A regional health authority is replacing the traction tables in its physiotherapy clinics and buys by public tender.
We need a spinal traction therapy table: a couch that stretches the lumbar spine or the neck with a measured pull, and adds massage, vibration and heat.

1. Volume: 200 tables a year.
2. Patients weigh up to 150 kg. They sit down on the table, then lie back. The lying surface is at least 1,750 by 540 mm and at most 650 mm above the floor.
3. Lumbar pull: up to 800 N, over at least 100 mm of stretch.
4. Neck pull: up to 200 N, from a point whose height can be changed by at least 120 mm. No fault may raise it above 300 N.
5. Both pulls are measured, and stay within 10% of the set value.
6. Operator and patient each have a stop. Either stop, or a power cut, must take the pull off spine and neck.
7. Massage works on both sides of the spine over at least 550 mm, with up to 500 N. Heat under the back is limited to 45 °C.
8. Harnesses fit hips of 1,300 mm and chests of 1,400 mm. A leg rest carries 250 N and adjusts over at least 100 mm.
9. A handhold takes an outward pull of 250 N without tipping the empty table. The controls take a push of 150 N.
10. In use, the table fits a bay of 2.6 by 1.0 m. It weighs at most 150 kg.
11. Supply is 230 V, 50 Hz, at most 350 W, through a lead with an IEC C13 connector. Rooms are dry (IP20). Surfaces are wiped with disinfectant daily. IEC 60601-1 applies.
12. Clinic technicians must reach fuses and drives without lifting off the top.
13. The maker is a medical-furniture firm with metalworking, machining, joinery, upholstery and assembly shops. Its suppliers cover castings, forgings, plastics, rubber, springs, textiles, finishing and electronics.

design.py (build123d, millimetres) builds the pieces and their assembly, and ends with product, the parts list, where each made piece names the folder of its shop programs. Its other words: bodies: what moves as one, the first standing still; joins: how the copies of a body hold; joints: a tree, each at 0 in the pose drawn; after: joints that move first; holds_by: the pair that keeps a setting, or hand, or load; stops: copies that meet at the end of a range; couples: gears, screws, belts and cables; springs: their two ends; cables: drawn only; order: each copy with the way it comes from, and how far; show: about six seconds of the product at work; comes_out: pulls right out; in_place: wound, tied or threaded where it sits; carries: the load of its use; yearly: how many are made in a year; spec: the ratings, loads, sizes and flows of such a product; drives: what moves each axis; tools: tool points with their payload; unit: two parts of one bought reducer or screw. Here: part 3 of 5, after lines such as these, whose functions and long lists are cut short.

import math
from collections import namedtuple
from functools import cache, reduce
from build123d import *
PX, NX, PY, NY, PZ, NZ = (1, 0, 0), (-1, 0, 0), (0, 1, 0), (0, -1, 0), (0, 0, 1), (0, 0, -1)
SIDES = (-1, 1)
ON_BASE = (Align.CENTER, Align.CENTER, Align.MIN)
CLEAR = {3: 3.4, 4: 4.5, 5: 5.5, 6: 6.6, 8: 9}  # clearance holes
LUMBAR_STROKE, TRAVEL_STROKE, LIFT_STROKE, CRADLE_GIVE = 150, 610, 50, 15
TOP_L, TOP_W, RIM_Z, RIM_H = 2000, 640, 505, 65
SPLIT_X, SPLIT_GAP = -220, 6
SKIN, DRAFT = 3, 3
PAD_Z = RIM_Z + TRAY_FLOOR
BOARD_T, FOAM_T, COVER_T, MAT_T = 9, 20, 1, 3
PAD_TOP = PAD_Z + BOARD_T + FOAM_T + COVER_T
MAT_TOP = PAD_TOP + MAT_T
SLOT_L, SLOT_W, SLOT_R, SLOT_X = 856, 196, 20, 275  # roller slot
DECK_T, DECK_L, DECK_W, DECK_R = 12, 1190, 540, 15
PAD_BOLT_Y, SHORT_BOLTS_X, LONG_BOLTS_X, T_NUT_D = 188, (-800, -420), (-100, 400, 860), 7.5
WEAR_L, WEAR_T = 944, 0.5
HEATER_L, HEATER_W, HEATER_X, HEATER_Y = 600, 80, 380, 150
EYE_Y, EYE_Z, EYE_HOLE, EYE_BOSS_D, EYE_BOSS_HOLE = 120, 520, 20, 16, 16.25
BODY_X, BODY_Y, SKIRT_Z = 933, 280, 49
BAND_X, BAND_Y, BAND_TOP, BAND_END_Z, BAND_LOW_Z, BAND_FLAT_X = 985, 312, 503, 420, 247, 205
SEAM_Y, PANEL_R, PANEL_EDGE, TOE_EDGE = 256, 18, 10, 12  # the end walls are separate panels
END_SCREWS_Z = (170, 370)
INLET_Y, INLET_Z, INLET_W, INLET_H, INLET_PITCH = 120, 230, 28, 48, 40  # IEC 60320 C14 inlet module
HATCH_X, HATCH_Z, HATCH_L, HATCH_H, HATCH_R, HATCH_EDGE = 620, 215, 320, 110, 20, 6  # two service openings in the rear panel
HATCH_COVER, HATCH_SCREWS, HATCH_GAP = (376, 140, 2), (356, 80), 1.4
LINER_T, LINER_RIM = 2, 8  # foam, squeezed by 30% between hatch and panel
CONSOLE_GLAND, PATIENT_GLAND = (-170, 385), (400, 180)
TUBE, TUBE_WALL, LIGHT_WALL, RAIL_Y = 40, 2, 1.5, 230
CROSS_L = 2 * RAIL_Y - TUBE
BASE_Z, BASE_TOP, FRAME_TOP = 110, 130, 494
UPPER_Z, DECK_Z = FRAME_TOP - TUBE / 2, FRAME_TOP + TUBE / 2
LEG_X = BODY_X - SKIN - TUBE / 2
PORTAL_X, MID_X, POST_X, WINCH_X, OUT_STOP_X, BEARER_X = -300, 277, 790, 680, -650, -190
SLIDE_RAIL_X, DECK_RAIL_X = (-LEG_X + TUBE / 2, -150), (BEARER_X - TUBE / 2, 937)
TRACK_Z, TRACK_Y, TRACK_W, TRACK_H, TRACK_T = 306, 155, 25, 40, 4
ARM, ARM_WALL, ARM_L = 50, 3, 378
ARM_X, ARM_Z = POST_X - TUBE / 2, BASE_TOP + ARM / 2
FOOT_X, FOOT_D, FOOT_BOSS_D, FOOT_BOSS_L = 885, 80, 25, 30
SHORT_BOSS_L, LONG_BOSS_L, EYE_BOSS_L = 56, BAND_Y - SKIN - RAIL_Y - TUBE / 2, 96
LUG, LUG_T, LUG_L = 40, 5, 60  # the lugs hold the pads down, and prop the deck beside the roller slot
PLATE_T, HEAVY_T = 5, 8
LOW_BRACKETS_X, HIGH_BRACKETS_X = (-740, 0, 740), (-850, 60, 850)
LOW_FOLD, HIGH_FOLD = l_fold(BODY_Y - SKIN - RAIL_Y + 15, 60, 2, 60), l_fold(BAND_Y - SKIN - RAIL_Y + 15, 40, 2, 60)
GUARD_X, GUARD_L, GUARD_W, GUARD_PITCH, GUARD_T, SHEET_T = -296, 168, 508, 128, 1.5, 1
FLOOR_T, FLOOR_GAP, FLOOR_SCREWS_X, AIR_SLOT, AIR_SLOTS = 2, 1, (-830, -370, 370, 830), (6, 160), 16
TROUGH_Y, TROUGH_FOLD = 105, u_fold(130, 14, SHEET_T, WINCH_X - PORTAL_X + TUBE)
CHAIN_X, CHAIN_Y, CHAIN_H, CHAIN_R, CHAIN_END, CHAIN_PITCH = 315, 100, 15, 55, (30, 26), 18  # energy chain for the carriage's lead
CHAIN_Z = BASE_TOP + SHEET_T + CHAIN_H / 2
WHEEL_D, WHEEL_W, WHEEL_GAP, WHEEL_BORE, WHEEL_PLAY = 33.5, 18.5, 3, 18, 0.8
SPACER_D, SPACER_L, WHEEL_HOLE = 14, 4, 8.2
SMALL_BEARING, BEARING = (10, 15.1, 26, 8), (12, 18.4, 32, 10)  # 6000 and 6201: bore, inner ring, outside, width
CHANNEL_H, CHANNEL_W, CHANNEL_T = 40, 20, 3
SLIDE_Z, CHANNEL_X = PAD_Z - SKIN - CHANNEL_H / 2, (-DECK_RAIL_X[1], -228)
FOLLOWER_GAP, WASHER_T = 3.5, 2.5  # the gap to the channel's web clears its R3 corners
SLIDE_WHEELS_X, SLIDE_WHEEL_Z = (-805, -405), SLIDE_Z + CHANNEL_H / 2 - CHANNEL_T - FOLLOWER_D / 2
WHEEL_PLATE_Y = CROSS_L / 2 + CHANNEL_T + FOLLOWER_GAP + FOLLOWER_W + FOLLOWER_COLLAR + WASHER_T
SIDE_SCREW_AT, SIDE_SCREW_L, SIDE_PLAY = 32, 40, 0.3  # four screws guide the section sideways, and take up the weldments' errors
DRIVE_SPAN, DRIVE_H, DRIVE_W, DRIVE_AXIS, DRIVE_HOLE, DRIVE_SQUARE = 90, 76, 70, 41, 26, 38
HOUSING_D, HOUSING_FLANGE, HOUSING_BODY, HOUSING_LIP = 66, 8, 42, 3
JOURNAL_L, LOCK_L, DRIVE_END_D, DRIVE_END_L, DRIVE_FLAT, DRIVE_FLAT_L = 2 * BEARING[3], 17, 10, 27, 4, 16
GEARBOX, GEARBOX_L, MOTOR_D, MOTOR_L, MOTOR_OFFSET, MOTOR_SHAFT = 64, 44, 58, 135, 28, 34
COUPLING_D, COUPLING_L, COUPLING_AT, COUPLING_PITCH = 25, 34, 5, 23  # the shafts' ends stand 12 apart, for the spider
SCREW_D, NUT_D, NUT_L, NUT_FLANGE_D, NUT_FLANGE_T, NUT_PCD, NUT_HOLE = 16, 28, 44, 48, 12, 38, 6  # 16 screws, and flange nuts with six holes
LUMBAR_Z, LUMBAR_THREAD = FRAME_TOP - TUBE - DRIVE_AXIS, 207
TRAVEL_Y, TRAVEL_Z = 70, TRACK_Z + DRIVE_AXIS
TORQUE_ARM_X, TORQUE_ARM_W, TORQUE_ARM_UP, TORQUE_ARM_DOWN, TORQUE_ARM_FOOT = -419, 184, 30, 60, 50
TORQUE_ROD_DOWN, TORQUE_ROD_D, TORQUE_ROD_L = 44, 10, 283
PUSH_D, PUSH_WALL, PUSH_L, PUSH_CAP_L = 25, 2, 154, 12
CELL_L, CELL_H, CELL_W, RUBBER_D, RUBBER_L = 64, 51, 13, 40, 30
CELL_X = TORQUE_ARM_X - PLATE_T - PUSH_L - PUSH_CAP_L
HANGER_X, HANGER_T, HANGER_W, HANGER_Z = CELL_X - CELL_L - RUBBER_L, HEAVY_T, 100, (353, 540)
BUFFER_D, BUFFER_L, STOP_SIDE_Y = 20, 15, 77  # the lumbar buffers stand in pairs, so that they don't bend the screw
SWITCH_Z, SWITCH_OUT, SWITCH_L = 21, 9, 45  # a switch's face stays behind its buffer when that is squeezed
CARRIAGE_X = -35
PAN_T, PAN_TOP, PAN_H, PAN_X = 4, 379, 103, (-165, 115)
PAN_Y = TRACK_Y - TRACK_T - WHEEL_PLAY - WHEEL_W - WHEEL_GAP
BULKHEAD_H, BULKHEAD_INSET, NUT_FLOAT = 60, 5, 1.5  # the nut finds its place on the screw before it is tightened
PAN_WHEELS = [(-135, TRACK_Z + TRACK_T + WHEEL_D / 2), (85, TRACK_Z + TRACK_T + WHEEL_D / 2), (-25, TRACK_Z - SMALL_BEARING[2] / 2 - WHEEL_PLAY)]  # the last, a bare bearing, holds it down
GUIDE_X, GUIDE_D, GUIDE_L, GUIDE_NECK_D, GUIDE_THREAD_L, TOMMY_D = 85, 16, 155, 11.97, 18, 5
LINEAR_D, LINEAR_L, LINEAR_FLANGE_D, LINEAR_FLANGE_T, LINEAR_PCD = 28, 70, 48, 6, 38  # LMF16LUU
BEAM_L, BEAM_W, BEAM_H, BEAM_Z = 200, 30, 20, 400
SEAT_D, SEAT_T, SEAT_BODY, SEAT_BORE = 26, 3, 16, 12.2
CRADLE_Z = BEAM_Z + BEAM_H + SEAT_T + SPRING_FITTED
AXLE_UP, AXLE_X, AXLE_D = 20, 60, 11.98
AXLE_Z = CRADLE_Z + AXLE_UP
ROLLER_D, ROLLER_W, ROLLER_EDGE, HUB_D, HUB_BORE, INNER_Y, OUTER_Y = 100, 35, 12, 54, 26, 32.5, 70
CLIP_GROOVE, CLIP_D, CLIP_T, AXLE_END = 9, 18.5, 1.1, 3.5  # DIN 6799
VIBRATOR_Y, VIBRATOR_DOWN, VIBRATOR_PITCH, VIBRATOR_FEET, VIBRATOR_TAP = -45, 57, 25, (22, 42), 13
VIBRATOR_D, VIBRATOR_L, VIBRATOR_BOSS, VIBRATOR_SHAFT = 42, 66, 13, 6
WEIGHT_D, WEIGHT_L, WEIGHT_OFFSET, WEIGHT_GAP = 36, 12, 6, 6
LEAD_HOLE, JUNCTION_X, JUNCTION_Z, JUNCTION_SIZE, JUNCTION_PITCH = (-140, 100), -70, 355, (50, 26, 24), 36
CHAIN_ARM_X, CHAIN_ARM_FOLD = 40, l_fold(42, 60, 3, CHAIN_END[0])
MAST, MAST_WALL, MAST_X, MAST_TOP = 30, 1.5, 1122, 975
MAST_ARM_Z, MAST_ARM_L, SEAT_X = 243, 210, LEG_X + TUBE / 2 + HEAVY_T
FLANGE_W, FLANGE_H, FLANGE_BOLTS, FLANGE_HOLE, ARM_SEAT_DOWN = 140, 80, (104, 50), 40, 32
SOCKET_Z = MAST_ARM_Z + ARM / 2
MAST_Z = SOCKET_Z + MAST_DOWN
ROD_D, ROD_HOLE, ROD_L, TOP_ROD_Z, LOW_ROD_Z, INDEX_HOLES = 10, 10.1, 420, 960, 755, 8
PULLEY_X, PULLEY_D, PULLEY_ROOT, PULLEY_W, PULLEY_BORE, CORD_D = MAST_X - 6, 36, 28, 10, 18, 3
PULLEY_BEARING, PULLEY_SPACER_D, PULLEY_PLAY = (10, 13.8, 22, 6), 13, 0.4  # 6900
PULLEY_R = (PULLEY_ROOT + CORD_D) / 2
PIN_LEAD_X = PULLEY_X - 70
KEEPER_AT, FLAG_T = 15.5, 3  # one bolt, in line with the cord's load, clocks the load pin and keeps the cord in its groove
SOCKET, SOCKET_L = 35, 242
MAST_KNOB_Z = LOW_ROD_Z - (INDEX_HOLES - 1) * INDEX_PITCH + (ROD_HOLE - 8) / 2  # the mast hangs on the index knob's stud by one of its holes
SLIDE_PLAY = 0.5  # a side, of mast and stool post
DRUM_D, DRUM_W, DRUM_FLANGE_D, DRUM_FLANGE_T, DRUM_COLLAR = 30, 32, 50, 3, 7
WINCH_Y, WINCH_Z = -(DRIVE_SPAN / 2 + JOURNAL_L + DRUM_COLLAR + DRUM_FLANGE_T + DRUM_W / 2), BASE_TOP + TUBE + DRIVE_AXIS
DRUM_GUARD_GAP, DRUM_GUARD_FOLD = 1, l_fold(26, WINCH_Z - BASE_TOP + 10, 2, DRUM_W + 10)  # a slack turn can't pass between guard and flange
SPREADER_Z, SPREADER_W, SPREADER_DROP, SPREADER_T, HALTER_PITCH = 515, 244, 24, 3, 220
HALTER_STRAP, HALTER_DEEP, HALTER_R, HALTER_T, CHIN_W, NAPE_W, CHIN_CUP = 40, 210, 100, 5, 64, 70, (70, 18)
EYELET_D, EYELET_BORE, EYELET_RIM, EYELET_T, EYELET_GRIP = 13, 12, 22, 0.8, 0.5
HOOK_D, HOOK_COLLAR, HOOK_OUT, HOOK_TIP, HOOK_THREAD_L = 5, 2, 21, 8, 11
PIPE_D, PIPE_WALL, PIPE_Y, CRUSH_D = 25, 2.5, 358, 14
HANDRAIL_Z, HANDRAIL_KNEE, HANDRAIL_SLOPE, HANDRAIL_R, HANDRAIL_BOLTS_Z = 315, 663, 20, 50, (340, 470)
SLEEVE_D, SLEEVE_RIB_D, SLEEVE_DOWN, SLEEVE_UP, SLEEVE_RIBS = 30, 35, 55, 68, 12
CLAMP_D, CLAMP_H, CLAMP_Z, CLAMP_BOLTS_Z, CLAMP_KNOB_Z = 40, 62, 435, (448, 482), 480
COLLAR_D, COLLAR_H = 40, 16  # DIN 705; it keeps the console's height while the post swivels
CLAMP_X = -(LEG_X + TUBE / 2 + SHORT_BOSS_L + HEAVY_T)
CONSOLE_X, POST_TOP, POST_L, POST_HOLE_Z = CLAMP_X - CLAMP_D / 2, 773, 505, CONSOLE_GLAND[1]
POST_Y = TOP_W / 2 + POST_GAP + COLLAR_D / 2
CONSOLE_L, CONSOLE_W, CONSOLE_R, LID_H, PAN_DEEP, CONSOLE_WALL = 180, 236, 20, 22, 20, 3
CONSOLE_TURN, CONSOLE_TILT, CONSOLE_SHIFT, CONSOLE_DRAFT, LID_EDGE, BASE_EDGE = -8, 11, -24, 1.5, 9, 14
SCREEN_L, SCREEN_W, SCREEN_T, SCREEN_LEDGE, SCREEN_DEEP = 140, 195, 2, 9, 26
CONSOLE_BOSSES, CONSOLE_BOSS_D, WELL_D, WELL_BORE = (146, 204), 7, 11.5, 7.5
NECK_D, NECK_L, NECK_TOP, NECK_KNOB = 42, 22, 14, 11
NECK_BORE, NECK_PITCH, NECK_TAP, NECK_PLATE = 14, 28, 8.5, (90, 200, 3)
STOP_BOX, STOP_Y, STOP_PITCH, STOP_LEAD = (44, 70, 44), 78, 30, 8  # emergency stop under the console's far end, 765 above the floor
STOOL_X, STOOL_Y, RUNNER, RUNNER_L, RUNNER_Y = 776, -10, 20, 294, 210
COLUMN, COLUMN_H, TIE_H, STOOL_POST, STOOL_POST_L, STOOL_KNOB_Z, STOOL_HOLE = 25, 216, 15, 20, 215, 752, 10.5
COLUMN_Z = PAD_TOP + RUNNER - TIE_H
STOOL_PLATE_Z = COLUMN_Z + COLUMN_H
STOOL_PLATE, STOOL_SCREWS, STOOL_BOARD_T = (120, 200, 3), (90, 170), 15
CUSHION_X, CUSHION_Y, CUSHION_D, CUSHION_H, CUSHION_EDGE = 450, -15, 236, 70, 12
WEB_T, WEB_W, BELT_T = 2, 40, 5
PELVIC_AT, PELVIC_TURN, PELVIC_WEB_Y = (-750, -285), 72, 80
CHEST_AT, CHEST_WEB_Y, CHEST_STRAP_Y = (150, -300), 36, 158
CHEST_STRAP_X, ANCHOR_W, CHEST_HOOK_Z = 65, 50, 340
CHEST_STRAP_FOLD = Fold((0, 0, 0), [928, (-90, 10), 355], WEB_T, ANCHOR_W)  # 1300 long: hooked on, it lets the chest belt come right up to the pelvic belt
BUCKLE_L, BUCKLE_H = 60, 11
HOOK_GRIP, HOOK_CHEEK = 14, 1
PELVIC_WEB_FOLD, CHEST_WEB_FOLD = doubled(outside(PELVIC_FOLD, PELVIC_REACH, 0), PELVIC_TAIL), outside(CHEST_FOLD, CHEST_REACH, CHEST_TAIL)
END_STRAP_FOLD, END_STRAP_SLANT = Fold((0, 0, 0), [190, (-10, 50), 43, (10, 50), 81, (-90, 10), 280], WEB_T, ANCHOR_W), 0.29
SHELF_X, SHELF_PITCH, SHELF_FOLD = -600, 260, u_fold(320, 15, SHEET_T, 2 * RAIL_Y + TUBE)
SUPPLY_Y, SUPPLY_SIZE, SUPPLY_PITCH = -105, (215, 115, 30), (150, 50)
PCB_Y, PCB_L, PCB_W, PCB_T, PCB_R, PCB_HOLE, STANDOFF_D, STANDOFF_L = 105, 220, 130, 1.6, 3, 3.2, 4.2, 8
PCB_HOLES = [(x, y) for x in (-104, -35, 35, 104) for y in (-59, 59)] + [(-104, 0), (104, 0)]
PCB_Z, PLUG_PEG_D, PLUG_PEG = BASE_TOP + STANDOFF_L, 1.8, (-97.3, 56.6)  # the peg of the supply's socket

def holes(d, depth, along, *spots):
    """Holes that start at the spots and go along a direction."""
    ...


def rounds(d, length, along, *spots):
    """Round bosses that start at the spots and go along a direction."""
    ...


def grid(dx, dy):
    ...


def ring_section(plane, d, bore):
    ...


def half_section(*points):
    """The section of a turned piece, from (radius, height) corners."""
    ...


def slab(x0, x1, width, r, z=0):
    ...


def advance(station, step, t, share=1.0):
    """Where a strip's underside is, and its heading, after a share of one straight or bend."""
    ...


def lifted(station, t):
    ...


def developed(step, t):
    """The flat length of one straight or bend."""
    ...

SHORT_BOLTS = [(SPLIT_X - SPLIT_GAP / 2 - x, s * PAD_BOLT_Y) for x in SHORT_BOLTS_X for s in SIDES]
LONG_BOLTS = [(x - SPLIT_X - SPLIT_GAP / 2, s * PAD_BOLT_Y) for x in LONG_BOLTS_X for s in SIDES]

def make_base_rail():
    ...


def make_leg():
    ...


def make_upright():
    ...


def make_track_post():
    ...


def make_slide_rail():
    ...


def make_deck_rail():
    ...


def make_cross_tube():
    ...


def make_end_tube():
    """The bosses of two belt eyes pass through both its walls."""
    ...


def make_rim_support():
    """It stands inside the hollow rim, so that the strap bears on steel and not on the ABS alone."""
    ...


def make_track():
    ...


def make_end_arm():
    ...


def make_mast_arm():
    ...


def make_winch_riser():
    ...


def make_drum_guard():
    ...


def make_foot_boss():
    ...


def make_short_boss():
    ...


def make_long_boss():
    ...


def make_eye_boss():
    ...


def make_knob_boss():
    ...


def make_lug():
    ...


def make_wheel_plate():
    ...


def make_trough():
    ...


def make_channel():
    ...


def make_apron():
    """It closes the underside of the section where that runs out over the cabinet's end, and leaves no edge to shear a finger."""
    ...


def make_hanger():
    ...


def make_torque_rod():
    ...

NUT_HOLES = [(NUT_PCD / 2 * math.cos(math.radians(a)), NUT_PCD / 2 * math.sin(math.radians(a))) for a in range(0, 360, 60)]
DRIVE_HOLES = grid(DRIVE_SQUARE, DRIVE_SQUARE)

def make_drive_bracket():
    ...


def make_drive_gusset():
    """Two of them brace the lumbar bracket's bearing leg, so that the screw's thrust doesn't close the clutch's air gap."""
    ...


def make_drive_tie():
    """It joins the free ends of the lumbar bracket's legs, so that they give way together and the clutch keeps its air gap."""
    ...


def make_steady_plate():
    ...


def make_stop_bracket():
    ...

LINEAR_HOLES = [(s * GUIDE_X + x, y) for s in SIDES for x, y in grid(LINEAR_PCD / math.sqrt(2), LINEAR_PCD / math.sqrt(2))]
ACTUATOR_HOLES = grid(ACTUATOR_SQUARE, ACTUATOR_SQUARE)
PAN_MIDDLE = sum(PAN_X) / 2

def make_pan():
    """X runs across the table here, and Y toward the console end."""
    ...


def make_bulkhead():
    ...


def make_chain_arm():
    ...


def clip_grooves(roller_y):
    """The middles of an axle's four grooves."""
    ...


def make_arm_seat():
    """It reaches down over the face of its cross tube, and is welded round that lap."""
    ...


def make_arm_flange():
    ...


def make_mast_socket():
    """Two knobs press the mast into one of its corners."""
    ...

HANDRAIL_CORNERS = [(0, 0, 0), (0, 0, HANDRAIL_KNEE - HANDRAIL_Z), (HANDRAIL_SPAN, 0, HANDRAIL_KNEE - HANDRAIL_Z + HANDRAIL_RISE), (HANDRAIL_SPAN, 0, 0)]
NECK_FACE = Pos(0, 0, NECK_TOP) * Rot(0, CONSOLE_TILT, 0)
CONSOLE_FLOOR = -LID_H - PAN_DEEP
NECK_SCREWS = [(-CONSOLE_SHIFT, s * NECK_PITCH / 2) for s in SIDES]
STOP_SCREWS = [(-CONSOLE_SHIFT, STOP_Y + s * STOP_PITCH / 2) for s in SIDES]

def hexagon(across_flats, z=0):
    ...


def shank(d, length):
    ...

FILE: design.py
def make_load_pin():
    """It measures along the line of its flag."""
    reach = KEEPER_AT * math.sqrt(2)
    with BuildPart() as p:
        revolve(half_section(*shank(ROD_D, ARM + 2), (9, 0), (9, 20), (0, 20)))
        with BuildSketch():
            with Locations((KEEPER_AT / 2, KEEPER_AT / 2)):
                SlotCenterToCenter(reach, 12, rotation=45)
        extrude(amount=FLAG_T)
        holes(5.2, FLAG_T, PZ, (KEEPER_AT, KEEPER_AT))
    return p.part


@cache
def make_heater():
    with BuildPart() as p:
        extrude(slab(-HEATER_L / 2, HEATER_L / 2, HEATER_W, 3), -1)
    return p.part


def make_supply():
    length, width, height = SUPPLY_SIZE
    with BuildPart() as p:
        Box(length, width, height, align=ON_BASE)
        with Locations((length / 2, 0, height)):
            Box(36, width - 20, height, mode=Mode.SUBTRACT)
        with Locations((-20, 0, height)):
            with GridLocations(12, 1, 12, 1):
                Box(4, width - 30, 2, mode=Mode.SUBTRACT)
        holes(4, 7, PZ, *grid(*SUPPLY_PITCH))
    return p.part


def make_inlet():
    with BuildPart() as p:
        extrude(slab(-INLET_PITCH / 2 - 5, INLET_PITCH / 2 + 5, INLET_H + 8, 5), 3)
        extrude(slab(-INLET_W / 2, INLET_W / 2, INLET_H, 2), -45)
        with Locations((0, -11, 3)):
            Box(24, 17, 30, mode=Mode.SUBTRACT)
        with Locations((0, 15, 3)):
            Box(19, 12, 6)
        holes(CLEAR[3], 3, PZ, *[(s * INLET_PITCH / 2, 0) for s in SIDES])
    return p.part


def make_stop_box():
    """It hangs by its face at z = 0."""
    width, length, height = STOP_BOX
    with BuildPart() as p:
        extrude(slab(-width / 2, width / 2, length, 4), -height)
        holes(4, 8, NZ, *[(0, s * STOP_PITCH / 2) for s in SIDES])
    return p.part


def make_stop_button():
    with BuildPart() as p:
        revolve(half_section((0, 0), (15, 0), (15, 10), (9, 10), (9, 16), (20, 16), (20, 24), (14, 29), (0, 30)))
    return p.part


@cache
def make_gland():
    with BuildPart() as p:
        revolve(half_section((3, -8), (6, -8), (6, 7), (8, 7), (8, 17), (6, 22), (3, 22)))
        extrude(hexagon(15), 3.5)
        holes(6, 3.5, PZ, (0, 0))
    return p.part


def make_patient_switch():
    """A hand switch in its holster, which clips on the rail."""
    with BuildPart() as p:
        extrude(ring_section(Plane.XY, PIPE_D + 6, PIPE_D), 12, both=True)
        with Locations((PIPE_D / 2, 0, 0)):
            Box(PIPE_D, PIPE_D - 1.2, 24, mode=Mode.SUBTRACT)
        rounds(24, 85, PZ, (-PIPE_D / 2 - 13, 0, -50))
        rounds(14, 6, PZ, (-PIPE_D / 2 - 13, 0, 35))
    return p.part


def make_sleeve():
    knee, slope = HANDRAIL_CORNERS[1][2], math.radians(HANDRAIL_SLOPE)
    lead = HANDRAIL_R * math.tan((math.pi / 2 - slope) / 2)
    start, reach = knee - lead - SLEEVE_DOWN, lead + SLEEVE_UP
    with BuildPart() as p:
        with BuildLine() as path:
            FilletPolyline((0, 0, start), (0, 0, knee), (reach * math.cos(slope), 0, knee + reach * math.sin(slope)), radius=HANDRAIL_R)
        line = path.wire()
        sweep(ring_section(Plane.XY.offset(start), SLEEVE_D, PIPE_D - 0.2), line)
        for i in range(SLEEVE_RIBS):
            share = (i + 0.5) / SLEEVE_RIBS
            extrude(ring_section(Plane(line @ share, z_dir=line % share), SLEEVE_RIB_D, SLEEVE_D - 2), 3, both=True)
    return p.part


def make_touch_panel():
    inset = SCREEN_LEDGE + 0.5
    with BuildPart() as p:
        extrude(slab(-SCREEN_L / 2, SCREEN_L / 2, SCREEN_W, 5), -SCREEN_T)
        extrude(slab(inset - SCREEN_L / 2, SCREEN_L / 2 - inset, SCREEN_W - 2 * inset, 2), -SCREEN_DEEP)
        extrude(slab(-52, 52, 156, 1), -0.5, mode=Mode.SUBTRACT)
    return p.part


@cache
def make_buckle():
    with BuildPart() as p:
        extrude(slab(-BUCKLE_L / 2, BUCKLE_L / 2, WEB_W + 12, 6), BUCKLE_H / 2, both=True)
        fillet(p.faces().filter_by(Plane.XY).edges(), 3)
        Box(BUCKLE_L, WEB_W, WEB_T, mode=Mode.SUBTRACT)
        with GridLocations(BUCKLE_L - 16, 1, 2, 1):
            Box(4, WEB_W - 2, BUCKLE_H, mode=Mode.SUBTRACT)
        holes(16, BUCKLE_H, PZ, *[(0, s * (WEB_W / 2 + 10), -BUCKLE_H / 2) for s in SIDES])
    return p.part


@cache
def make_snap_hook():
    with BuildPart() as p:
        extrude(slab(-HOOK_GRIP, 6, ANCHOR_W + 16, 3, -WEB_T / 2 - HOOK_CHEEK), WEB_T + HOOK_CHEEK + 4)
        Box(2 * HOOK_GRIP, ANCHOR_W + 10, WEB_T, mode=Mode.SUBTRACT)
        with BuildSketch(Plane.XY.offset(WEB_T)):
            with Locations((30, 0)):
                SlotOverall(54, 28)
                SlotOverall(43, 17, mode=Mode.SUBTRACT)
        extrude(amount=5)
    return p.part


def make_junction_box():
    with BuildPart() as p:
        Box(*JUNCTION_SIZE, align=ON_BASE)
        holes(4, 10, PZ, *[(s * JUNCTION_PITCH / 2, 0) for s in SIDES])
    return p.part


@cache
def grommet(wall):
    with BuildPart() as p:
        revolve(half_section((2.5, 1.5), (2.5, -wall - 1.5), (6, -wall - 1.5), (6, -wall), (5, -wall), (5, 0), (7, 0), (7, 1.5)))
    return p.part


def make_connector():
    """IEC 60320 C13; its nose starts at z = 0."""
    with BuildPart() as p:
        Box(24, 17, 15, align=ON_BASE)
        extrude(slab(-15, 15, 22, 4, 15), 28, taper=4)
        rounds(11, 58, PZ, (0, 0, 0))
    return p.part


def make_mains_plug():
    with BuildPart() as p:
        revolve(half_section((0, 0), (5, 0), (8, 20), (18, 28), (18, 50), (0, 50)))
        rounds(4.8, 19, PZ, *[(s * 9.5, 0, 50) for s in SIDES])
    return p.part


# ======== Where the copies stand


def at(x=0, y=0, z=0, up=PZ, ahead=None):
    """A place whose Z points along `up` and whose X points along `ahead`."""
    return Plane((x, y, z), x_dir=ahead or (PY if up[0] else PX), z_dir=up).location


def across(s):
    return (0, s, 0)


def along(s):
    return (s, 0, 0)


def on(frames, *places):
    return [frame * place for frame in frames for place in places]


def spots(points, z=0, up=PZ):
    return [at(x, y, z, up) for x, y in points]


def short_top(z):
    return at(SPLIT_X - SPLIT_GAP / 2, 0, z, ahead=NX)


def long_top(z):
    return at(SPLIT_X + SPLIT_GAP / 2, 0, z)


LOW_TUBES_X = (-LEG_X, -POST_X, PORTAL_X, WINCH_X, LEG_X)
SEAT_TUBE_Z = MAST_ARM_Z - FLANGE_H / 2 - TUBE / 2
END_TUBE_X = DECK_RAIL_X[1] - TUBE / 2
FEET = grid(2 * FOOT_X, 2 * RAIL_Y)
SHOULDER = DRIVE_SPAN / 2 + JOURNAL_L
LUMBAR, TRAVEL, WINCH = DRIVES = [at(PORTAL_X - SHOULDER, 0, LUMBAR_Z, PX), at(POST_X - SHOULDER, TRAVEL_Y, TRAVEL_Z, PX), at(WINCH_X, WINCH_Y + SHOULDER, WINCH_Z, NY)]
HOUSINGS = on(DRIVES, at(z=JOURNAL_L, up=NZ)) + [at(PORTAL_X - PLATE_T / 2, TRAVEL_Y, TRAVEL_Z, NX)]
MOTORS = on(DRIVES, at(z=JOURNAL_L + DRIVE_SPAN))
SHAFTS = [LUMBAR * Rot(0, 0, 90), TRAVEL, WINCH]
MOTOR_SHAFTS, COUPLINGS = on(SHAFTS, at(z=JOURNAL_L + DRIVE_SPAN)), on(SHAFTS, at(z=SHOULDER + COUPLING_AT))
BULKHEADS_X = (CARRIAGE_X + PAN_X[0] + BULKHEAD_INSET, CARRIAGE_X + PAN_X[1] - BULKHEAD_INSET - PLATE_T)
LUMBAR_STOPS = [at(x, s * STOP_SIDE_Y, FRAME_TOP - TUBE, NZ, way) for s in SIDES for x, way in ((TORQUE_ARM_X + BUFFER_L, PX), (TORQUE_ARM_X - PLATE_T - LUMBAR_STROKE - BUFFER_L, NX))]
SWITCHED_STOPS = [*LUMBAR_STOPS[:2], at(BULKHEADS_X[0] - BUFFER_L, 0, TRACK_Z, PZ, NX), at(BULKHEADS_X[1] + PLATE_T + TRAVEL_STROKE + BUFFER_L, 0, TRACK_Z)]
STOPS = SWITCHED_STOPS + LUMBAR_STOPS[2:]
NUTS = [at(TORQUE_ARM_X, 0, LUMBAR_Z, PX), at(BULKHEADS_X[0] - NUT_FLANGE_T, TRAVEL_Y, TRAVEL_Z, PX)]
CLUTCHES = COUPLINGS[::2]
SLIDE_WHEELS = [at(x, s * WHEEL_PLATE_Y, SLIDE_WHEEL_Z, across(-s), along(-e)) for e, x in zip(SIDES, SLIDE_WHEELS_X) for s in SIDES]
WHEELS = [at(CARRIAGE_X + x, s * PAN_Y, z, across(s)) for x, z in PAN_WHEELS for s in SIDES]
PAN = at(CARRIAGE_X, 0, PAN_TOP)
GUIDES = [at(CARRIAGE_X + s * GUIDE_X, 0, BEAM_Z) for s in SIDES]
AXLES = [(at(CARRIAGE_X + i * AXLE_X, 0, AXLE_Z, PY, NZ), OUTER_Y if i == 0 else INNER_Y) for i in (-1, 1, 0)]
ROLLERS = [place * at(z=s * y) for place, y in AXLES for s in SIDES]
ROLLER_BEARINGS = on(ROLLERS, at(z=ROLLER_W / 2 - BEARING[3]), at(z=BEARING[3] - ROLLER_W / 2, up=NZ))
THRUST_BEARINGS = on(HOUSINGS, at(z=BEARING[3]), at())
VIBRATOR = at(CARRIAGE_X - PLATE_T / 2, VIBRATOR_Y, CRADLE_Z - VIBRATOR_DOWN, NX, NY)
JUNCTION = at(CARRIAGE_X + JUNCTION_X, PAN_Y - PAN_T, JUNCTION_Z, NY)
CHAIN_ENDS = [at(CHAIN_X, CHAIN_Y, CHAIN_Z - CHAIN_H / 2), at(CARRIAGE_X + CHAIN_ARM_X, CHAIN_Y, CHAIN_Z + 2 * CHAIN_R - CHAIN_H / 2)]
SHELF = at(SHELF_X, 0, BASE_TOP)
ENDS = [at(s * BODY_X, ahead=along(s)) for s in SIDES]
INLET = at(BODY_X, INLET_Y, INLET_Z, PX)
HATCHES = [at(s * HATCH_X, BODY_Y + HATCH_GAP, HATCH_Z, PY) for s in SIDES]
EYES = [at(e * (END_TUBE_X - TUBE / 2 + EYE_BOSS_L), s * EYE_Y, EYE_Z, along(e), across(e)) for e in SIDES for s in SIDES]
GLANDS = [at(-BODY_X, *CONSOLE_GLAND, NX), at(PATIENT_GLAND[0], BODY_Y, PATIENT_GLAND[1], PY)]
EARTH = at(LEG_X, 180, SEAT_TUBE_Z + TUBE / 2)
FLANGE = at(SEAT_X, 0, MAST_ARM_Z, PX)
HIGH_BRACKETS = [(x, s, FRAME_TOP - TUBE if x < SPLIT_X else FRAME_TOP) for s in SIDES for x in HIGH_BRACKETS_X]
PAD_FIXINGS = on([short_top(PAD_Z - SKIN - LUG_T)], *spots(SHORT_BOLTS, 0, NZ)) + on([long_top(PAD_Z - SKIN - DECK_T - LUG_T)], *spots(LONG_BOLTS, 0, NZ))
RAIL_BOLTS = [(x, z) for x in (PORTAL_X, MID_X) for z in HANDRAIL_BOLTS_Z]
CROSS_RODS = [at(PULLEY_X, 0, TOP_ROD_Z, PY), at(MAST_X, 0, LOW_ROD_Z, PY)]
PULLEYS = [CROSS_RODS[0], at(PULLEY_X, 0, MAST_ARM_Z, PY)]
PULLEY_SIDES = [at(z=PULLEY_BEARING[3] / 2), at(z=-PULLEY_BEARING[3] / 2, up=NZ)]
KEEPER = PULLEYS[1] * at(KEEPER_AT, KEEPER_AT)
SPREADER = at(PULLEY_X - PULLEY_R + SPREADER_T / 2, 0, SPREADER_Z, NX, NY)
HALTER_HOOKS = [(s * HALTER_PITCH / 2, -SPREADER_DROP) for s in SIDES]
HALTER = SPREADER * at(0, (HOOK_D - EYELET_BORE) / 2 - SPREADER_DROP, SPREADER_T + HOOK_COLLAR + EYELET_T)
EYELETS = [(s * HALTER_PITCH / 2, 0) for s in SIDES]
COLLAR = at(CONSOLE_X, -POST_Y, CLAMP_Z + CLAMP_H)
POST_HEAD = at(CONSOLE_X, -POST_Y, POST_TOP) * Rot(0, 0, CONSOLE_TURN)
CONSOLE = POST_HEAD * NECK_FACE * Pos(CONSOLE_SHIFT, 0, -CONSOLE_FLOOR)
STOP = CONSOLE * at(-CONSOLE_SHIFT, STOP_Y, CONSOLE_FLOOR)
STOOL, STOOL_TOP = at(STOOL_X, STOOL_Y), at(STOOL_X, STOOL_Y - SLIDE_PLAY)
STOOL_BOARD_Z = STOOL_PLATE_Z + STOOL_PLATE[2]
PELVIC = at(*PELVIC_AT, MAT_TOP + 2 * WEB_T) * Rot(0, 0, PELVIC_TURN)
CHEST = at(*CHEST_AT, MAT_TOP + 2 * WEB_T, ahead=PY)
PELVIC_BUCKLE = lifted(PELVIC_WEB_FOLD.start, WEB_T / 2)
CHEST_BUCKLE, END_STRAP_TIP, CHEST_STRAP_TIP = (lifted(reduce(lambda here, step: advance(here, step, WEB_T), fold.path, fold.start), WEB_T / 2)
                                                for fold in (CHEST_WEB_FOLD, END_STRAP_FOLD, CHEST_STRAP_FOLD))
END_STRAP_RUN = sum(developed(step, WEB_T) for step in END_STRAP_FOLD.path)
END_STRAPS = [at(-660, y, MAT_TOP + 2 * WEB_T + BELT_T, ahead=NX) for y in (40, -100)]

AT = {
    "Base rail": [at(0, s * RAIL_Y, BASE_Z) for s in SIDES],
    "Cross tube": [*[at(x, 0, BASE_Z) for x in LOW_TUBES_X], at(LEG_X, 0, SEAT_TUBE_Z),
                   *[at(x, 0, TRACK_Z - TUBE / 2) for x in (PORTAL_X, POST_X)], *[at(x, 0, UPPER_Z) for x in (OUT_STOP_X, PORTAL_X)],
                   at(BEARER_X, 0, DECK_Z), *[at(x, 0, SLIDE_Z) for x in (HANGER_X - HANGER_T - TUBE / 2, CHANNEL_X[1] - 2 - TUBE / 2)]],
    "End tube": [at(-END_TUBE_X, 0, SLIDE_Z, NZ), at(END_TUBE_X, 0, DECK_Z)],
    "Leg": [at(x, s * RAIL_Y, BASE_TOP, ahead=NX if x < 0 else PX) for x in (-LEG_X, MID_X, LEG_X) for s in SIDES],
    "Upright": [at(PORTAL_X, s * RAIL_Y, BASE_TOP) for s in SIDES],
    "Track post": [at(POST_X, s * RAIL_Y, BASE_TOP, ahead=NX) for s in SIDES],
    "Slide rail": [at(SLIDE_RAIL_X[0], s * RAIL_Y, UPPER_Z) for s in SIDES],
    "Deck rail": [at(DECK_RAIL_X[0], s * RAIL_Y, DECK_Z) for s in SIDES],
    "Track": [at((PORTAL_X + POST_X) / 2, s * TRACK_Y, TRACK_Z, ahead=along(-s)) for s in SIDES],
    "End arm": [at(-ARM_X, 0, ARM_Z, ahead=NX)],
    "Arm seat": [FLANGE * at(z=-HEAVY_T)],
    "Arm flange": [FLANGE],
    "Arm bolt": on([FLANGE], *spots(grid(*FLANGE_BOLTS), HEAVY_T)),
    "Mast arm": [at(SEAT_X + HEAVY_T, 0, MAST_ARM_Z)],
    "End arm cap": [at(-ARM_X - ARM_L, 0, ARM_Z, NX)],
    "Mast arm cap": [FLANGE * at(z=HEAVY_T + MAST_ARM_L)],
    "Winch riser": [at(WINCH_X, WINCH_Y, BASE_TOP + TUBE / 2)],
    "Drum guard": [at(WINCH_X + s * (DRUM_FLANGE_D / 2 + DRUM_GUARD_GAP + DRUM_GUARD_FOLD.t), 0, BASE_TOP, ahead=along(-s)) for s in SIDES],
    "Mast socket": [at(MAST_X + SLIDE_PLAY, -SLIDE_PLAY, SOCKET_Z)],
    "Foot boss": spots(FEET, BASE_Z - TUBE / 2, NZ),
    "Foot": spots(FEET),
    "Foot nut": spots(FEET, BASE_Z - TUBE / 2 - FOOT_BOSS_L, NZ),
    "Short boss": [at(-LEG_X - TUBE / 2, -RAIL_Y, z, NX) for z in CLAMP_BOLTS_Z],
    "Eye boss": on(EYES, at(z=-EYE_BOSS_L)),
    "Rim support": on(EYES, at(z=-PLATE_T)),
    "Belt eye": on(EYES, at(ahead=PY)),
    "Long boss": [at(x, RAIL_Y + TUBE / 2, z, PY) for x, z in RAIL_BOLTS],
    "Mast boss": [at(MAST_X, -SLIDE_PLAY - SOCKET / 2, MAST_KNOB_Z, NY), at(MAST_X + SLIDE_PLAY + SOCKET / 2, 0, MAST_KNOB_Z, PX)],
    "Stool boss": [STOOL * at(0, COLUMN / 2, STOOL_KNOB_Z, PY)],

    "Lug": [at(x, s * CROSS_L / 2, PAD_Z - SKIN - (DECK_T if x > SPLIT_X else 0), NZ, along(s)) for x in SHORT_BOLTS_X + LONG_BOLTS_X for s in SIDES],
    "Wheel plate": [at(x, s * (WHEEL_PLATE_Y + HEAVY_T / 2) - e * HEAVY_T / 2, FRAME_TOP, across(e), along(-e)) for e, x in zip(SIDES, SLIDE_WHEELS_X) for s in SIDES],
    "Drive bracket": [at(PORTAL_X, 0, FRAME_TOP - TUBE, NZ), at(POST_X, TRAVEL_Y, TRACK_Z), at(WINCH_X, WINCH_Y, BASE_TOP + TUBE, ahead=NY)],
    "Drive gusset": [at(PORTAL_X - DRIVE_SPAN / 2 + PLATE_T, y, FRAME_TOP - TUBE - PLATE_T, PY) for y in (-DRIVE_W / 2, DRIVE_W / 2 - PLATE_T)],
    "Drive tie": [at(PORTAL_X, 0, FRAME_TOP - TUBE - DRIVE_H, NZ)],
    "Steady plate": [at(PORTAL_X - PLATE_T / 2, TRAVEL_Y, TRAVEL_Z, PX)],
    "Stop bracket": STOPS,
    "Cable trough": [at((PORTAL_X + WINCH_X) / 2, TROUGH_Y, BASE_TOP, ahead=PY)],
    "Chain end": CHAIN_ENDS,
    "Chain screw": [place * at(0, s * CHAIN_PITCH / 2, -t, NZ) for place, t in zip(CHAIN_ENDS, (SHEET_T, CHAIN_ARM_FOLD.t)) for s in SIDES],
    "Guard": [at(GUARD_X, 0, FRAME_TOP)],
    "Guard screw": on([at(GUARD_X, 0, FRAME_TOP)], *spots(grid(GUARD_PITCH, 2 * RAIL_Y), GUARD_T)),

    "Channel": [at(CHANNEL_X[0], s * CROSS_L / 2, SLIDE_Z, PX, (0, 0, -s)) for s in SIDES],
    "Hanger": [at(HANGER_X - HANGER_T, 0, LUMBAR_Z, PX)],
    "Torque rod": [at(HANGER_X - HANGER_T, 0, LUMBAR_Z - TORQUE_ROD_DOWN, PX)],
    "Apron": [at(z=RIM_Z)],
    "Track roller": on(SLIDE_WHEELS, at(z=WASHER_T)), "Roller stud": on(SLIDE_WHEELS, at(z=WASHER_T)),
    "Roller washer": on(SLIDE_WHEELS, at(), at(z=-HEAVY_T, up=NZ)),
    "Roller nut": on(SLIDE_WHEELS, at(z=-HEAVY_T - WASHER_T, up=NZ)),
    "Side screw": on(SLIDE_WHEELS, at(SIDE_SCREW_AT, 0, WHEEL_PLATE_Y - CROSS_L / 2 - CHANNEL_T - SIDE_PLAY - SIDE_SCREW_L, NZ)),
    "Side nut": on(SLIDE_WHEELS, at(SIDE_SCREW_AT, 0, -HEAVY_T, NZ)),
    "Wheel": on(WHEELS[:-2], at(z=WHEEL_GAP)),
    "Wheel spacer": WHEELS,
    "Wheel inner ring": on(WHEELS, at(z=SPACER_L)),
    "Wheel outer ring": on(WHEELS, at(z=SPACER_L)),
    "Shoulder screw": WHEELS,
    "Wheel nut": on(WHEELS, at(z=-PAN_T, up=NZ)),

    "Bearing housing": HOUSINGS,
    "Shaft inner ring": THRUST_BEARINGS,
    "Shaft outer ring": THRUST_BEARINGS,
    "Housing screw": on(HOUSINGS, *spots(DRIVE_HOLES, HOUSING_FLANGE)),
    "Lock nut": on(DRIVES, at(z=JOURNAL_L)),
    "Coupling": COUPLINGS[1:2],
    "Lumbar armature": CLUTCHES[:1], "Lumbar rotor": CLUTCHES[:1], "Lumbar field": CLUTCHES[:1],
    "Winch armature": CLUTCHES[1:], "Winch rotor": CLUTCHES[1:], "Winch field": CLUTCHES[1:],
    "Coupling screw": on(COUPLINGS, *[at(0, DRIVE_FLAT + 8, s * COUPLING_PITCH / 2, PY) for s in SIDES]),
    "Lumbar motor": MOTORS[:1], "Lumbar motor shaft": MOTOR_SHAFTS[:1],
    "Travel motor": MOTORS[1:2], "Travel motor shaft": MOTOR_SHAFTS[1:2],
    "Winch motor": MOTORS[2:], "Winch motor shaft": MOTOR_SHAFTS[2:],
    "Motor screw": on(MOTORS, *spots(DRIVE_HOLES, GEARBOX_L)),
    "Motor nut": on(MOTORS[1:2], *spots(DRIVE_HOLES, -PLATE_T, NZ)),
    "Lumbar screw": SHAFTS[:1], "Travel screw": SHAFTS[1:2], "Cord drum": SHAFTS[2:],
    "Lumbar nut": NUTS[:1], "Travel nut": NUTS[1:],
    "Flange screw": on(NUTS[:1], *spots(NUT_HOLES, NUT_FLANGE_T)) + on(NUTS[1:], *spots(NUT_HOLES, 0, NZ)),
    "Torque arm": [at(TORQUE_ARM_X - PLATE_T, 0, LUMBAR_Z, PX)],
    "Push tube": [at(TORQUE_ARM_X - PLATE_T, 0, LUMBAR_Z, NX)],
    "Push cap": [at(CELL_X + PUSH_CAP_L, 0, LUMBAR_Z, NX)],
    "Cell stud": [at(CELL_X - 10, 0, LUMBAR_Z, NX)],
    "Load cell": [at(CELL_X, 0, LUMBAR_Z, NX)],
    "Rubber spring": [at(CELL_X - CELL_L, 0, LUMBAR_Z, NX)],
    "Hanger nut": [at(HANGER_X - HANGER_T, 0, LUMBAR_Z, NX)],
    "Buffer": on(STOPS, at(0, 0, DRIVE_AXIS, NX)),
    "End switch": on(SWITCHED_STOPS, at(-SWITCH_OUT, 0, SWITCH_Z, PX)),
    "Switch nut": on(SWITCHED_STOPS, at(PLATE_T, 0, SWITCH_Z, PX)),

    "Carriage pan": [at(CARRIAGE_X + PAN_MIDDLE, 0, PAN_TOP, ahead=PY)],
    "Bulkhead": [at(x, 0, PAN_TOP - PAN_T, PX) for x in BULKHEADS_X],
    "Chain arm": [CHAIN_ENDS[1] * at(0, PAN_Y - PAN_T - CHAIN_Y, -CHAIN_ARM_FOLD.t, ahead=NY)],
    "Linear bearing": on([PAN], *[at(s * GUIDE_X) for s in SIDES]),
    "Bearing screw": on([PAN], *spots(LINEAR_HOLES, LINEAR_FLANGE_T)),
    "Lift actuator": [PAN * at(z=-PAN_T)],
    "Actuator rod": [at(CARRIAGE_X, 0, BEAM_Z)],
    "Actuator screw": on([PAN], *spots(ACTUATOR_HOLES)),
    "Lift beam": [at(CARRIAGE_X, 0, BEAM_Z)],
    "Beam screw": [at(CARRIAGE_X, 0, BEAM_Z + BEAM_H)],
    "Spring seat": on(GUIDES, at(z=BEAM_H)),
    "Cradle spring": on(GUIDES, at(z=BEAM_H + SEAT_T)),
    "Guide rod": GUIDES,
    "Cradle": [at(CARRIAGE_X, 0, CRADLE_Z)],
    "Short axle": [place for place, y in AXLES[:2]],
    "Long axle": [AXLES[2][0]],
    "Axle screw": [at(CARRIAGE_X + i * AXLE_X, 0, AXLE_Z + AXLE_D / 2 + 8) for i in (-1, 1, 0)],
    "E-clip": [place * at(z=z - CLIP_T / 2) for place, y in AXLES for z in clip_grooves(y)],
    "Roller hub": ROLLERS,
    "Roller tyre": ROLLERS,
    "Roller inner ring": ROLLER_BEARINGS,
    "Roller outer ring": ROLLER_BEARINGS,
    "Vibrator bracket": [at(CARRIAGE_X - PLATE_T / 2, 0, CRADLE_Z, NZ)],
    "Bracket screw": [at(CARRIAGE_X + x, 0, CRADLE_Z - PLATE_T, NZ) for x in VIBRATOR_FEET],
    "Vibrator motor": [VIBRATOR], "Vibrator shaft": [VIBRATOR],
    "Vibrator screw": on([VIBRATOR], *[at(s * VIBRATOR_PITCH / 2, 0, -PLATE_T, NZ) for s in SIDES]),
    "Eccentric weight": [VIBRATOR * at(0, -WEIGHT_OFFSET, -PLATE_T - WEIGHT_GAP - WEIGHT_L)],
    "Weight screw": [VIBRATOR * at(0, VIBRATOR_SHAFT / 2 - 0.5 + 8, -PLATE_T - WEIGHT_GAP - WEIGHT_L / 2, PY)],
    "Junction box": [JUNCTION],
    "Junction screw": on([JUNCTION], *[at(s * JUNCTION_PITCH / 2, 0, -PAN_T, NZ) for s in SIDES]),

    "Shelf": [SHELF],
    "Shelf screw": on([SHELF], *spots(grid(SHELF_PITCH, 2 * RAIL_Y), SHEET_T)),
    "Power supply": [SHELF * at(0, SUPPLY_Y, SHEET_T)],
    "Supply screw": on([SHELF * at(0, SUPPLY_Y)], *spots(grid(*SUPPLY_PITCH), 0, NZ)),
    "Standoff": on([SHELF * at(0, PCB_Y)], *spots(PCB_HOLES)),
    "Main board": [at(SHELF_X, PCB_Y, PCB_Z)],
    "Board screw": on([at(SHELF_X, PCB_Y, PCB_Z)], *spots(PCB_HOLES, PCB_T)),
    "Earth stud": [EARTH], "Earth lug": [EARTH], "Earth washer": [EARTH * at(z=1)], "Earth nut": [EARTH * at(z=1.6)],
    "Mains inlet": [INLET],
    "Inlet screw": on([INLET], *[at(s * INLET_PITCH / 2, 0, 3) for s in SIDES]),
    "Inlet nut": on([INLET], *[at(s * INLET_PITCH / 2, 0, -SKIN, NZ) for s in SIDES]),
    "Mains connector": [INLET * at(0, -11, -12)],
    "Mains plug": [at(1010, 330, 18, PY)],
    "Stop box": [STOP], "Stop button": [STOP * at(0, STOP_BOX[1] / 2, -STOP_BOX[2] / 2, PY)],
    "Stop screw": on([CONSOLE], *spots(STOP_SCREWS, CONSOLE_FLOOR + CONSOLE_WALL + NECK_PLATE[2])),
    "Gland": GLANDS,
    "Gland nut": on(GLANDS, at(z=-SKIN, up=NZ)),
    "Patient switch": [at(MID_X, PIPE_Y, 410, ahead=NY)],

    "Front panel": [at(0, -SEAM_Y, 0, NY)],
    "Rear panel": [at(0, SEAM_Y, 0, PY, NX)],
    "Hatch": HATCHES,
    "Hatch liner": on(HATCHES, at(0, 0, -LINER_T)),
    "Hatch screw": on(HATCHES, *spots(grid(*HATCH_SCREWS), HATCH_COVER[2])),
    "Hatch nut": on(HATCHES, *spots(grid(*HATCH_SCREWS), -SKIN - HATCH_GAP, NZ)),
    "Low bracket": [at(x, s * (BODY_Y - SKIN), BASE_TOP - TUBE - LOW_FOLD.t, ahead=across(-s)) for s in SIDES for x in LOW_BRACKETS_X],
    "High bracket": [at(x, s * (BAND_Y - SKIN), z, NZ, across(-s)) for x, s, z in HIGH_BRACKETS],
    "Panel peg": [at(x, s * RAIL_Y, z - HIGH_FOLD.t) for x, s, z in HIGH_BRACKETS],
    "Panel screw": [at(x, s * RAIL_Y, BASE_TOP - TUBE - LOW_FOLD.t, NZ) for s in SIDES for x in LOW_BRACKETS_X],
    "Foot panel": ENDS[:1], "Head panel": ENDS[1:],
    "End screw": on(ENDS, *[at(0, s * RAIL_Y, z, PX) for s in SIDES for z in END_SCREWS_Z]),
    "Floor panel": [at(z=BASE_TOP - TUBE - FLOOR_T)],
    "Floor screw": [at(x, s * RAIL_Y, BASE_TOP - TUBE - FLOOR_T, NZ) for x in FLOOR_SCREWS_X for s in SIDES],

    "Deck": [long_top(PAD_Z - SKIN - DECK_T)],
    "Short tray": [short_top(RIM_Z)], "Long tray": [long_top(RIM_Z)],
    "Short board": [short_top(PAD_Z)], "Long board": [long_top(PAD_Z)],
    "T-nut": on([short_top(PAD_Z + BOARD_T)], *spots(SHORT_BOLTS)) + on([long_top(PAD_Z + BOARD_T)], *spots(LONG_BOLTS)),
    "Short foam": [short_top(PAD_Z + BOARD_T)], "Long foam": [long_top(PAD_Z + BOARD_T)],
    "Short cover": [short_top(PAD_Z)], "Long cover": [long_top(PAD_Z)],
    "Short mat": [short_top(PAD_TOP)], "Long mat": [long_top(PAD_TOP)],
    "Wear sheet": [at(SLOT_X, 0, PAD_Z, ahead=PY)],
    "Heater": [at(HEATER_X, s * HEATER_Y, PAD_TOP - COVER_T - WEAR_T) for s in SIDES],
    "Pad washer": PAD_FIXINGS,
    "Short pad bolt": on(PAD_FIXINGS[:4], at(z=1.6)),
    "Long pad bolt": on(PAD_FIXINGS[4:], at(z=1.6)),

    "Mast": [at(MAST_X, 0, MAST_Z)],
    "Cross rod": on(CROSS_RODS, at(z=-ROD_L / 2)),
    "Rod clip": on(CROSS_RODS, at(z=MAST / 2), at(z=-MAST / 2, up=NZ)),
    "Head pulley": PULLEYS[:1], "Foot pulley": PULLEYS[1:],
    "Pulley inner ring": on(PULLEYS, at(z=-PULLEY_BEARING[3] / 2)), "Pulley outer ring": on(PULLEYS, at(z=-PULLEY_BEARING[3] / 2)),
    "Head spacer": on(PULLEYS[:1], *PULLEY_SIDES), "Foot spacer": on(PULLEYS[1:], *PULLEY_SIDES),
    "Load pin": [at(PULLEY_X, ARM / 2, MAST_ARM_Z, PY)],
    "Keeper bolt": [KEEPER * at(z=ARM / 2 + FLAG_T)], "Keeper nut": [KEEPER * at(z=-ARM / 2, up=NZ)],
    "Arm grommet": [at(PIN_LEAD_X, ARM / 2, MAST_ARM_Z, PY)],
    "Grommet": [at(CONSOLE_X + PIPE_D / 2, -POST_Y, POST_HOLE_Z, PX), PAN * at(*LEAD_HOLE)],
    "Index knob": [at(MAST_X, MAST / 2 - MAST_WALL, MAST_KNOB_Z, NY)],
    "Clamp knob": [at(MAST_X + MAST / 2, 0, MAST_KNOB_Z, PX), at(CONSOLE_X - PIPE_D / 2, -POST_Y, CLAMP_KNOB_Z, NX)],
    "Stool knob": [STOOL_TOP * at(0, LIGHT_WALL - STOOL_POST / 2, STOOL_KNOB_Z, PY)],
    "Spreader": [SPREADER],
    "Halter": [HALTER * at(z=HALTER_T)], "Nape sling": [HALTER],
    "Halter eyelet": on([HALTER], *spots(EYELETS, -EYELET_T)),
    "Halter washer": on([HALTER], *spots(EYELETS, 2 * HALTER_T)),
    "Halter hook": on([SPREADER], *spots(HALTER_HOOKS, SPREADER_T)),
    "Halter nut": on([SPREADER], *spots(HALTER_HOOKS, 0, NZ)),

    "Handrail": [at(PORTAL_X, PIPE_Y, HANDRAIL_Z)], "Rail sleeve": [at(PORTAL_X, PIPE_Y, HANDRAIL_Z)],
    "Rail spacer": [at(x, BAND_Y - SKIN, z, PY) for x, z in RAIL_BOLTS],
    "Rail bolt": [at(x, PIPE_Y + PIPE_D / 2, z, PY) for x, z in RAIL_BOLTS],
    "Clamp plate": [at(CLAMP_X, -RAIL_Y, CLAMP_Z, PX)],
    "Clamp sleeve": [at(CONSOLE_X, -POST_Y, CLAMP_Z)],
    "Clamp bolt": [at(CLAMP_X, -RAIL_Y, z, NX) for z in CLAMP_BOLTS_Z],
    "Console post": [at(CONSOLE_X, -POST_Y, POST_TOP - POST_L)],
    "Post collar": [COLLAR], "Collar screw": [COLLAR * at(PIPE_D / 2 + 8, 0, COLLAR_H / 2, PX)],
    "Pipe cap": [*[at(x, PIPE_Y, HANDRAIL_Z, NZ) for x in (PORTAL_X, MID_X)], at(CONSOLE_X, -POST_Y, POST_TOP - POST_L, NZ)],
    "Console base": [CONSOLE], "Console lid": [CONSOLE], "Touch panel": [CONSOLE],
    "Console screw": on([CONSOLE], *spots(grid(*CONSOLE_BOSSES), -LID_H - CONSOLE_WALL, NZ)),
    "Console neck": [POST_HEAD],
    "Neck screw": on([CONSOLE], *spots(NECK_SCREWS, CONSOLE_FLOOR + CONSOLE_WALL + NECK_PLATE[2])),
    "Neck plate": [CONSOLE * at(-CONSOLE_SHIFT, 0, CONSOLE_FLOOR + CONSOLE_WALL)],
    "Console knob": [POST_HEAD * at(PIPE_D / 2, 0, -NECK_KNOB, PX)],

    "Stool runner": [STOOL * at(0, s * RUNNER_Y, PAD_TOP + RUNNER / 2) for s in SIDES],
    "Runner cap": [STOOL * at(e * RUNNER_L / 2, s * RUNNER_Y, PAD_TOP + RUNNER / 2, along(e)) for s in SIDES for e in SIDES],
    "Stool tie": [STOOL * at(0, s * COLUMN / 2, COLUMN_Z + TIE_H / 2, ahead=across(s)) for s in SIDES],
    "Stool column": [STOOL * at(z=COLUMN_Z)],
    "Stool post": [STOOL_TOP * at(z=STOOL_PLATE_Z - STOOL_POST_L)],
    "Stool plate": [STOOL_TOP * at(z=STOOL_PLATE_Z)],
    "Stool screw": on([STOOL_TOP], *spots(grid(*STOOL_SCREWS), STOOL_PLATE_Z, NZ)),
    "Stool board": [STOOL_TOP * at(z=STOOL_BOARD_Z)],
    "Stool foam": [STOOL_TOP * at(z=STOOL_BOARD_Z + STOOL_BOARD_T)], "Stool cover": [STOOL_TOP * at(z=STOOL_BOARD_Z + STOOL_BOARD_T)],
    "Cushion bottom": [at(CUSHION_X, CUSHION_Y, MAT_TOP)],
    "Cushion foam": [at(CUSHION_X, CUSHION_Y, MAT_TOP + COVER_T)], "Cushion cover": [at(CUSHION_X, CUSHION_Y, MAT_TOP + COVER_T)],
    "Pelvic belt": [PELVIC],
    "Pelvic webbing": [PELVIC * at(0, s * PELVIC_WEB_Y) for s in SIDES],
    "End strap": END_STRAPS,
    "Side strap": [at(-737, -60, MAT_TOP, ahead=NY)],
    "Tail strap": [at(-600, 140, MAT_TOP) * Rot(0, 0, -36)],
    "Chest belt": [CHEST],
    "Chest webbing": [CHEST * at(0, s * CHEST_WEB_Y) for s in SIDES],
    "Chest strap": [at(CHEST_STRAP_X, s * CHEST_STRAP_Y, MAT_TOP) for s in SIDES],
    "Loop strap": [at(CHEST_AT[0], -85, MAT_TOP, ahead=NX), *[at(CHEST_AT[0], y, MAT_TOP) for y in (-35, 25, 90)]],
    "Snap hook": [*on(END_STRAPS, at(END_STRAP_TIP[0], END_STRAP_SLANT * (END_STRAP_RUN - HOOK_GRIP / 2), END_STRAP_TIP[1], PX, NZ)),
                  *[at(CHEST_STRAP_X + CHEST_STRAP_TIP[0], s * CHEST_STRAP_Y, CHEST_HOOK_Z, PX, NZ) for s in SIDES]],
    "Buckle": [*[PELVIC * at(PELVIC_BUCKLE[0] + BUCKLE_L / 2, s * PELVIC_WEB_Y, PELVIC_BUCKLE[1]) for s in SIDES],
               *[CHEST * at(CHEST_BUCKLE[0] + BUCKLE_L / 2, s * CHEST_WEB_Y, CHEST_BUCKLE[1]) for s in SIDES]],
}

if __name__ == "__main__":
    assembly = Compound(children=[
        *[place * make_base_rail() for place in AT["Base rail"]],  # Base rail
        *[place * make_cross_tube() for place in AT["Cross tube"]],  # Cross tube
        *[place * make_end_tube() for place in AT["End tube"]],  # End tube
        *[place * make_leg() for place in AT["Leg"]],  # Leg
        *[place * make_upright() for place in AT["Upright"]],  # Upright
        *[place * make_track_post() for place in AT["Track post"]],  # Track post
        *[place * make_slide_rail() for place in AT["Slide rail"]],  # Slide rail
        *[place * make_deck_rail() for place in AT["Deck rail"]],  # Deck rail
        *[place * make_track() for place in AT["Track"]],  # Track
        *[place * make_end_arm() for place in AT["End arm"]],  # End arm
        *[place * make_arm_seat() for place in AT["Arm seat"]],  # Arm seat
        *[place * make_winch_riser() for place in AT["Winch riser"]],  # Winch riser
        *[place * make_drum_guard() for place in AT["Drum guard"]],  # Drum guard
        *[place * make_foot_boss() for place in AT["Foot boss"]],  # Foot boss
        *[place * make_short_boss() for place in AT["Short boss"]],  # Short boss
        *[place * make_long_boss() for place in AT["Long boss"]],  # Long boss
        *[place * make_eye_boss() for place in AT["Eye boss"]],  # Eye boss
        *[place * make_rim_support() for place in AT["Rim support"]],  # Rim support
        *[place * make_lug() for place in AT["Lug"]],  # Lug
        *[place * make_wheel_plate() for place in AT["Wheel plate"]],  # Wheel plate
        *[place * make_drive_bracket() for place in AT["Drive bracket"]],  # Drive bracket
        *[place * make_drive_gusset() for place in AT["Drive gusset"]],  # Drive gusset
        *[place * make_drive_tie() for place in AT["Drive tie"]],  # Drive tie
        *[place * make_steady_plate() for place in AT["Steady plate"]],  # Steady plate
        *[place * make_stop_bracket() for place in AT["Stop bracket"]],  # Stop bracket
        *[place * make_channel() for place in AT["Channel"]],  # Channel
        *[place * make_apron() for place in AT["Apron"]],  # Apron
        *[place * make_hanger() for place in AT["Hanger"]],  # Hanger
        *[place * make_torque_rod() for place in AT["Torque rod"]],  # Torque rod
        *[place * make_pan() for place in AT["Carriage pan"]],  # Carriage pan
        *[place * make_bulkhead() for place in AT["Bulkhead"]],  # Bulkhead
        *[place * make_chain_arm() for place in AT["Chain arm"]],  # Chain arm
        *[place * make_arm_flange() for place in AT["Arm flange"]],  # Arm flange
        *[place * make_mast_arm() for place in AT["Mast arm"]],  # Mast arm
        *[place * make_mast_socket() for place in AT["Mast socket"]],  # Mast socket
        *[place * make_knob_boss() for place in AT["Mast boss"]],  # Mast boss
        *[place * make_trough() for place in AT["Cable trough"]],  # Cable trough
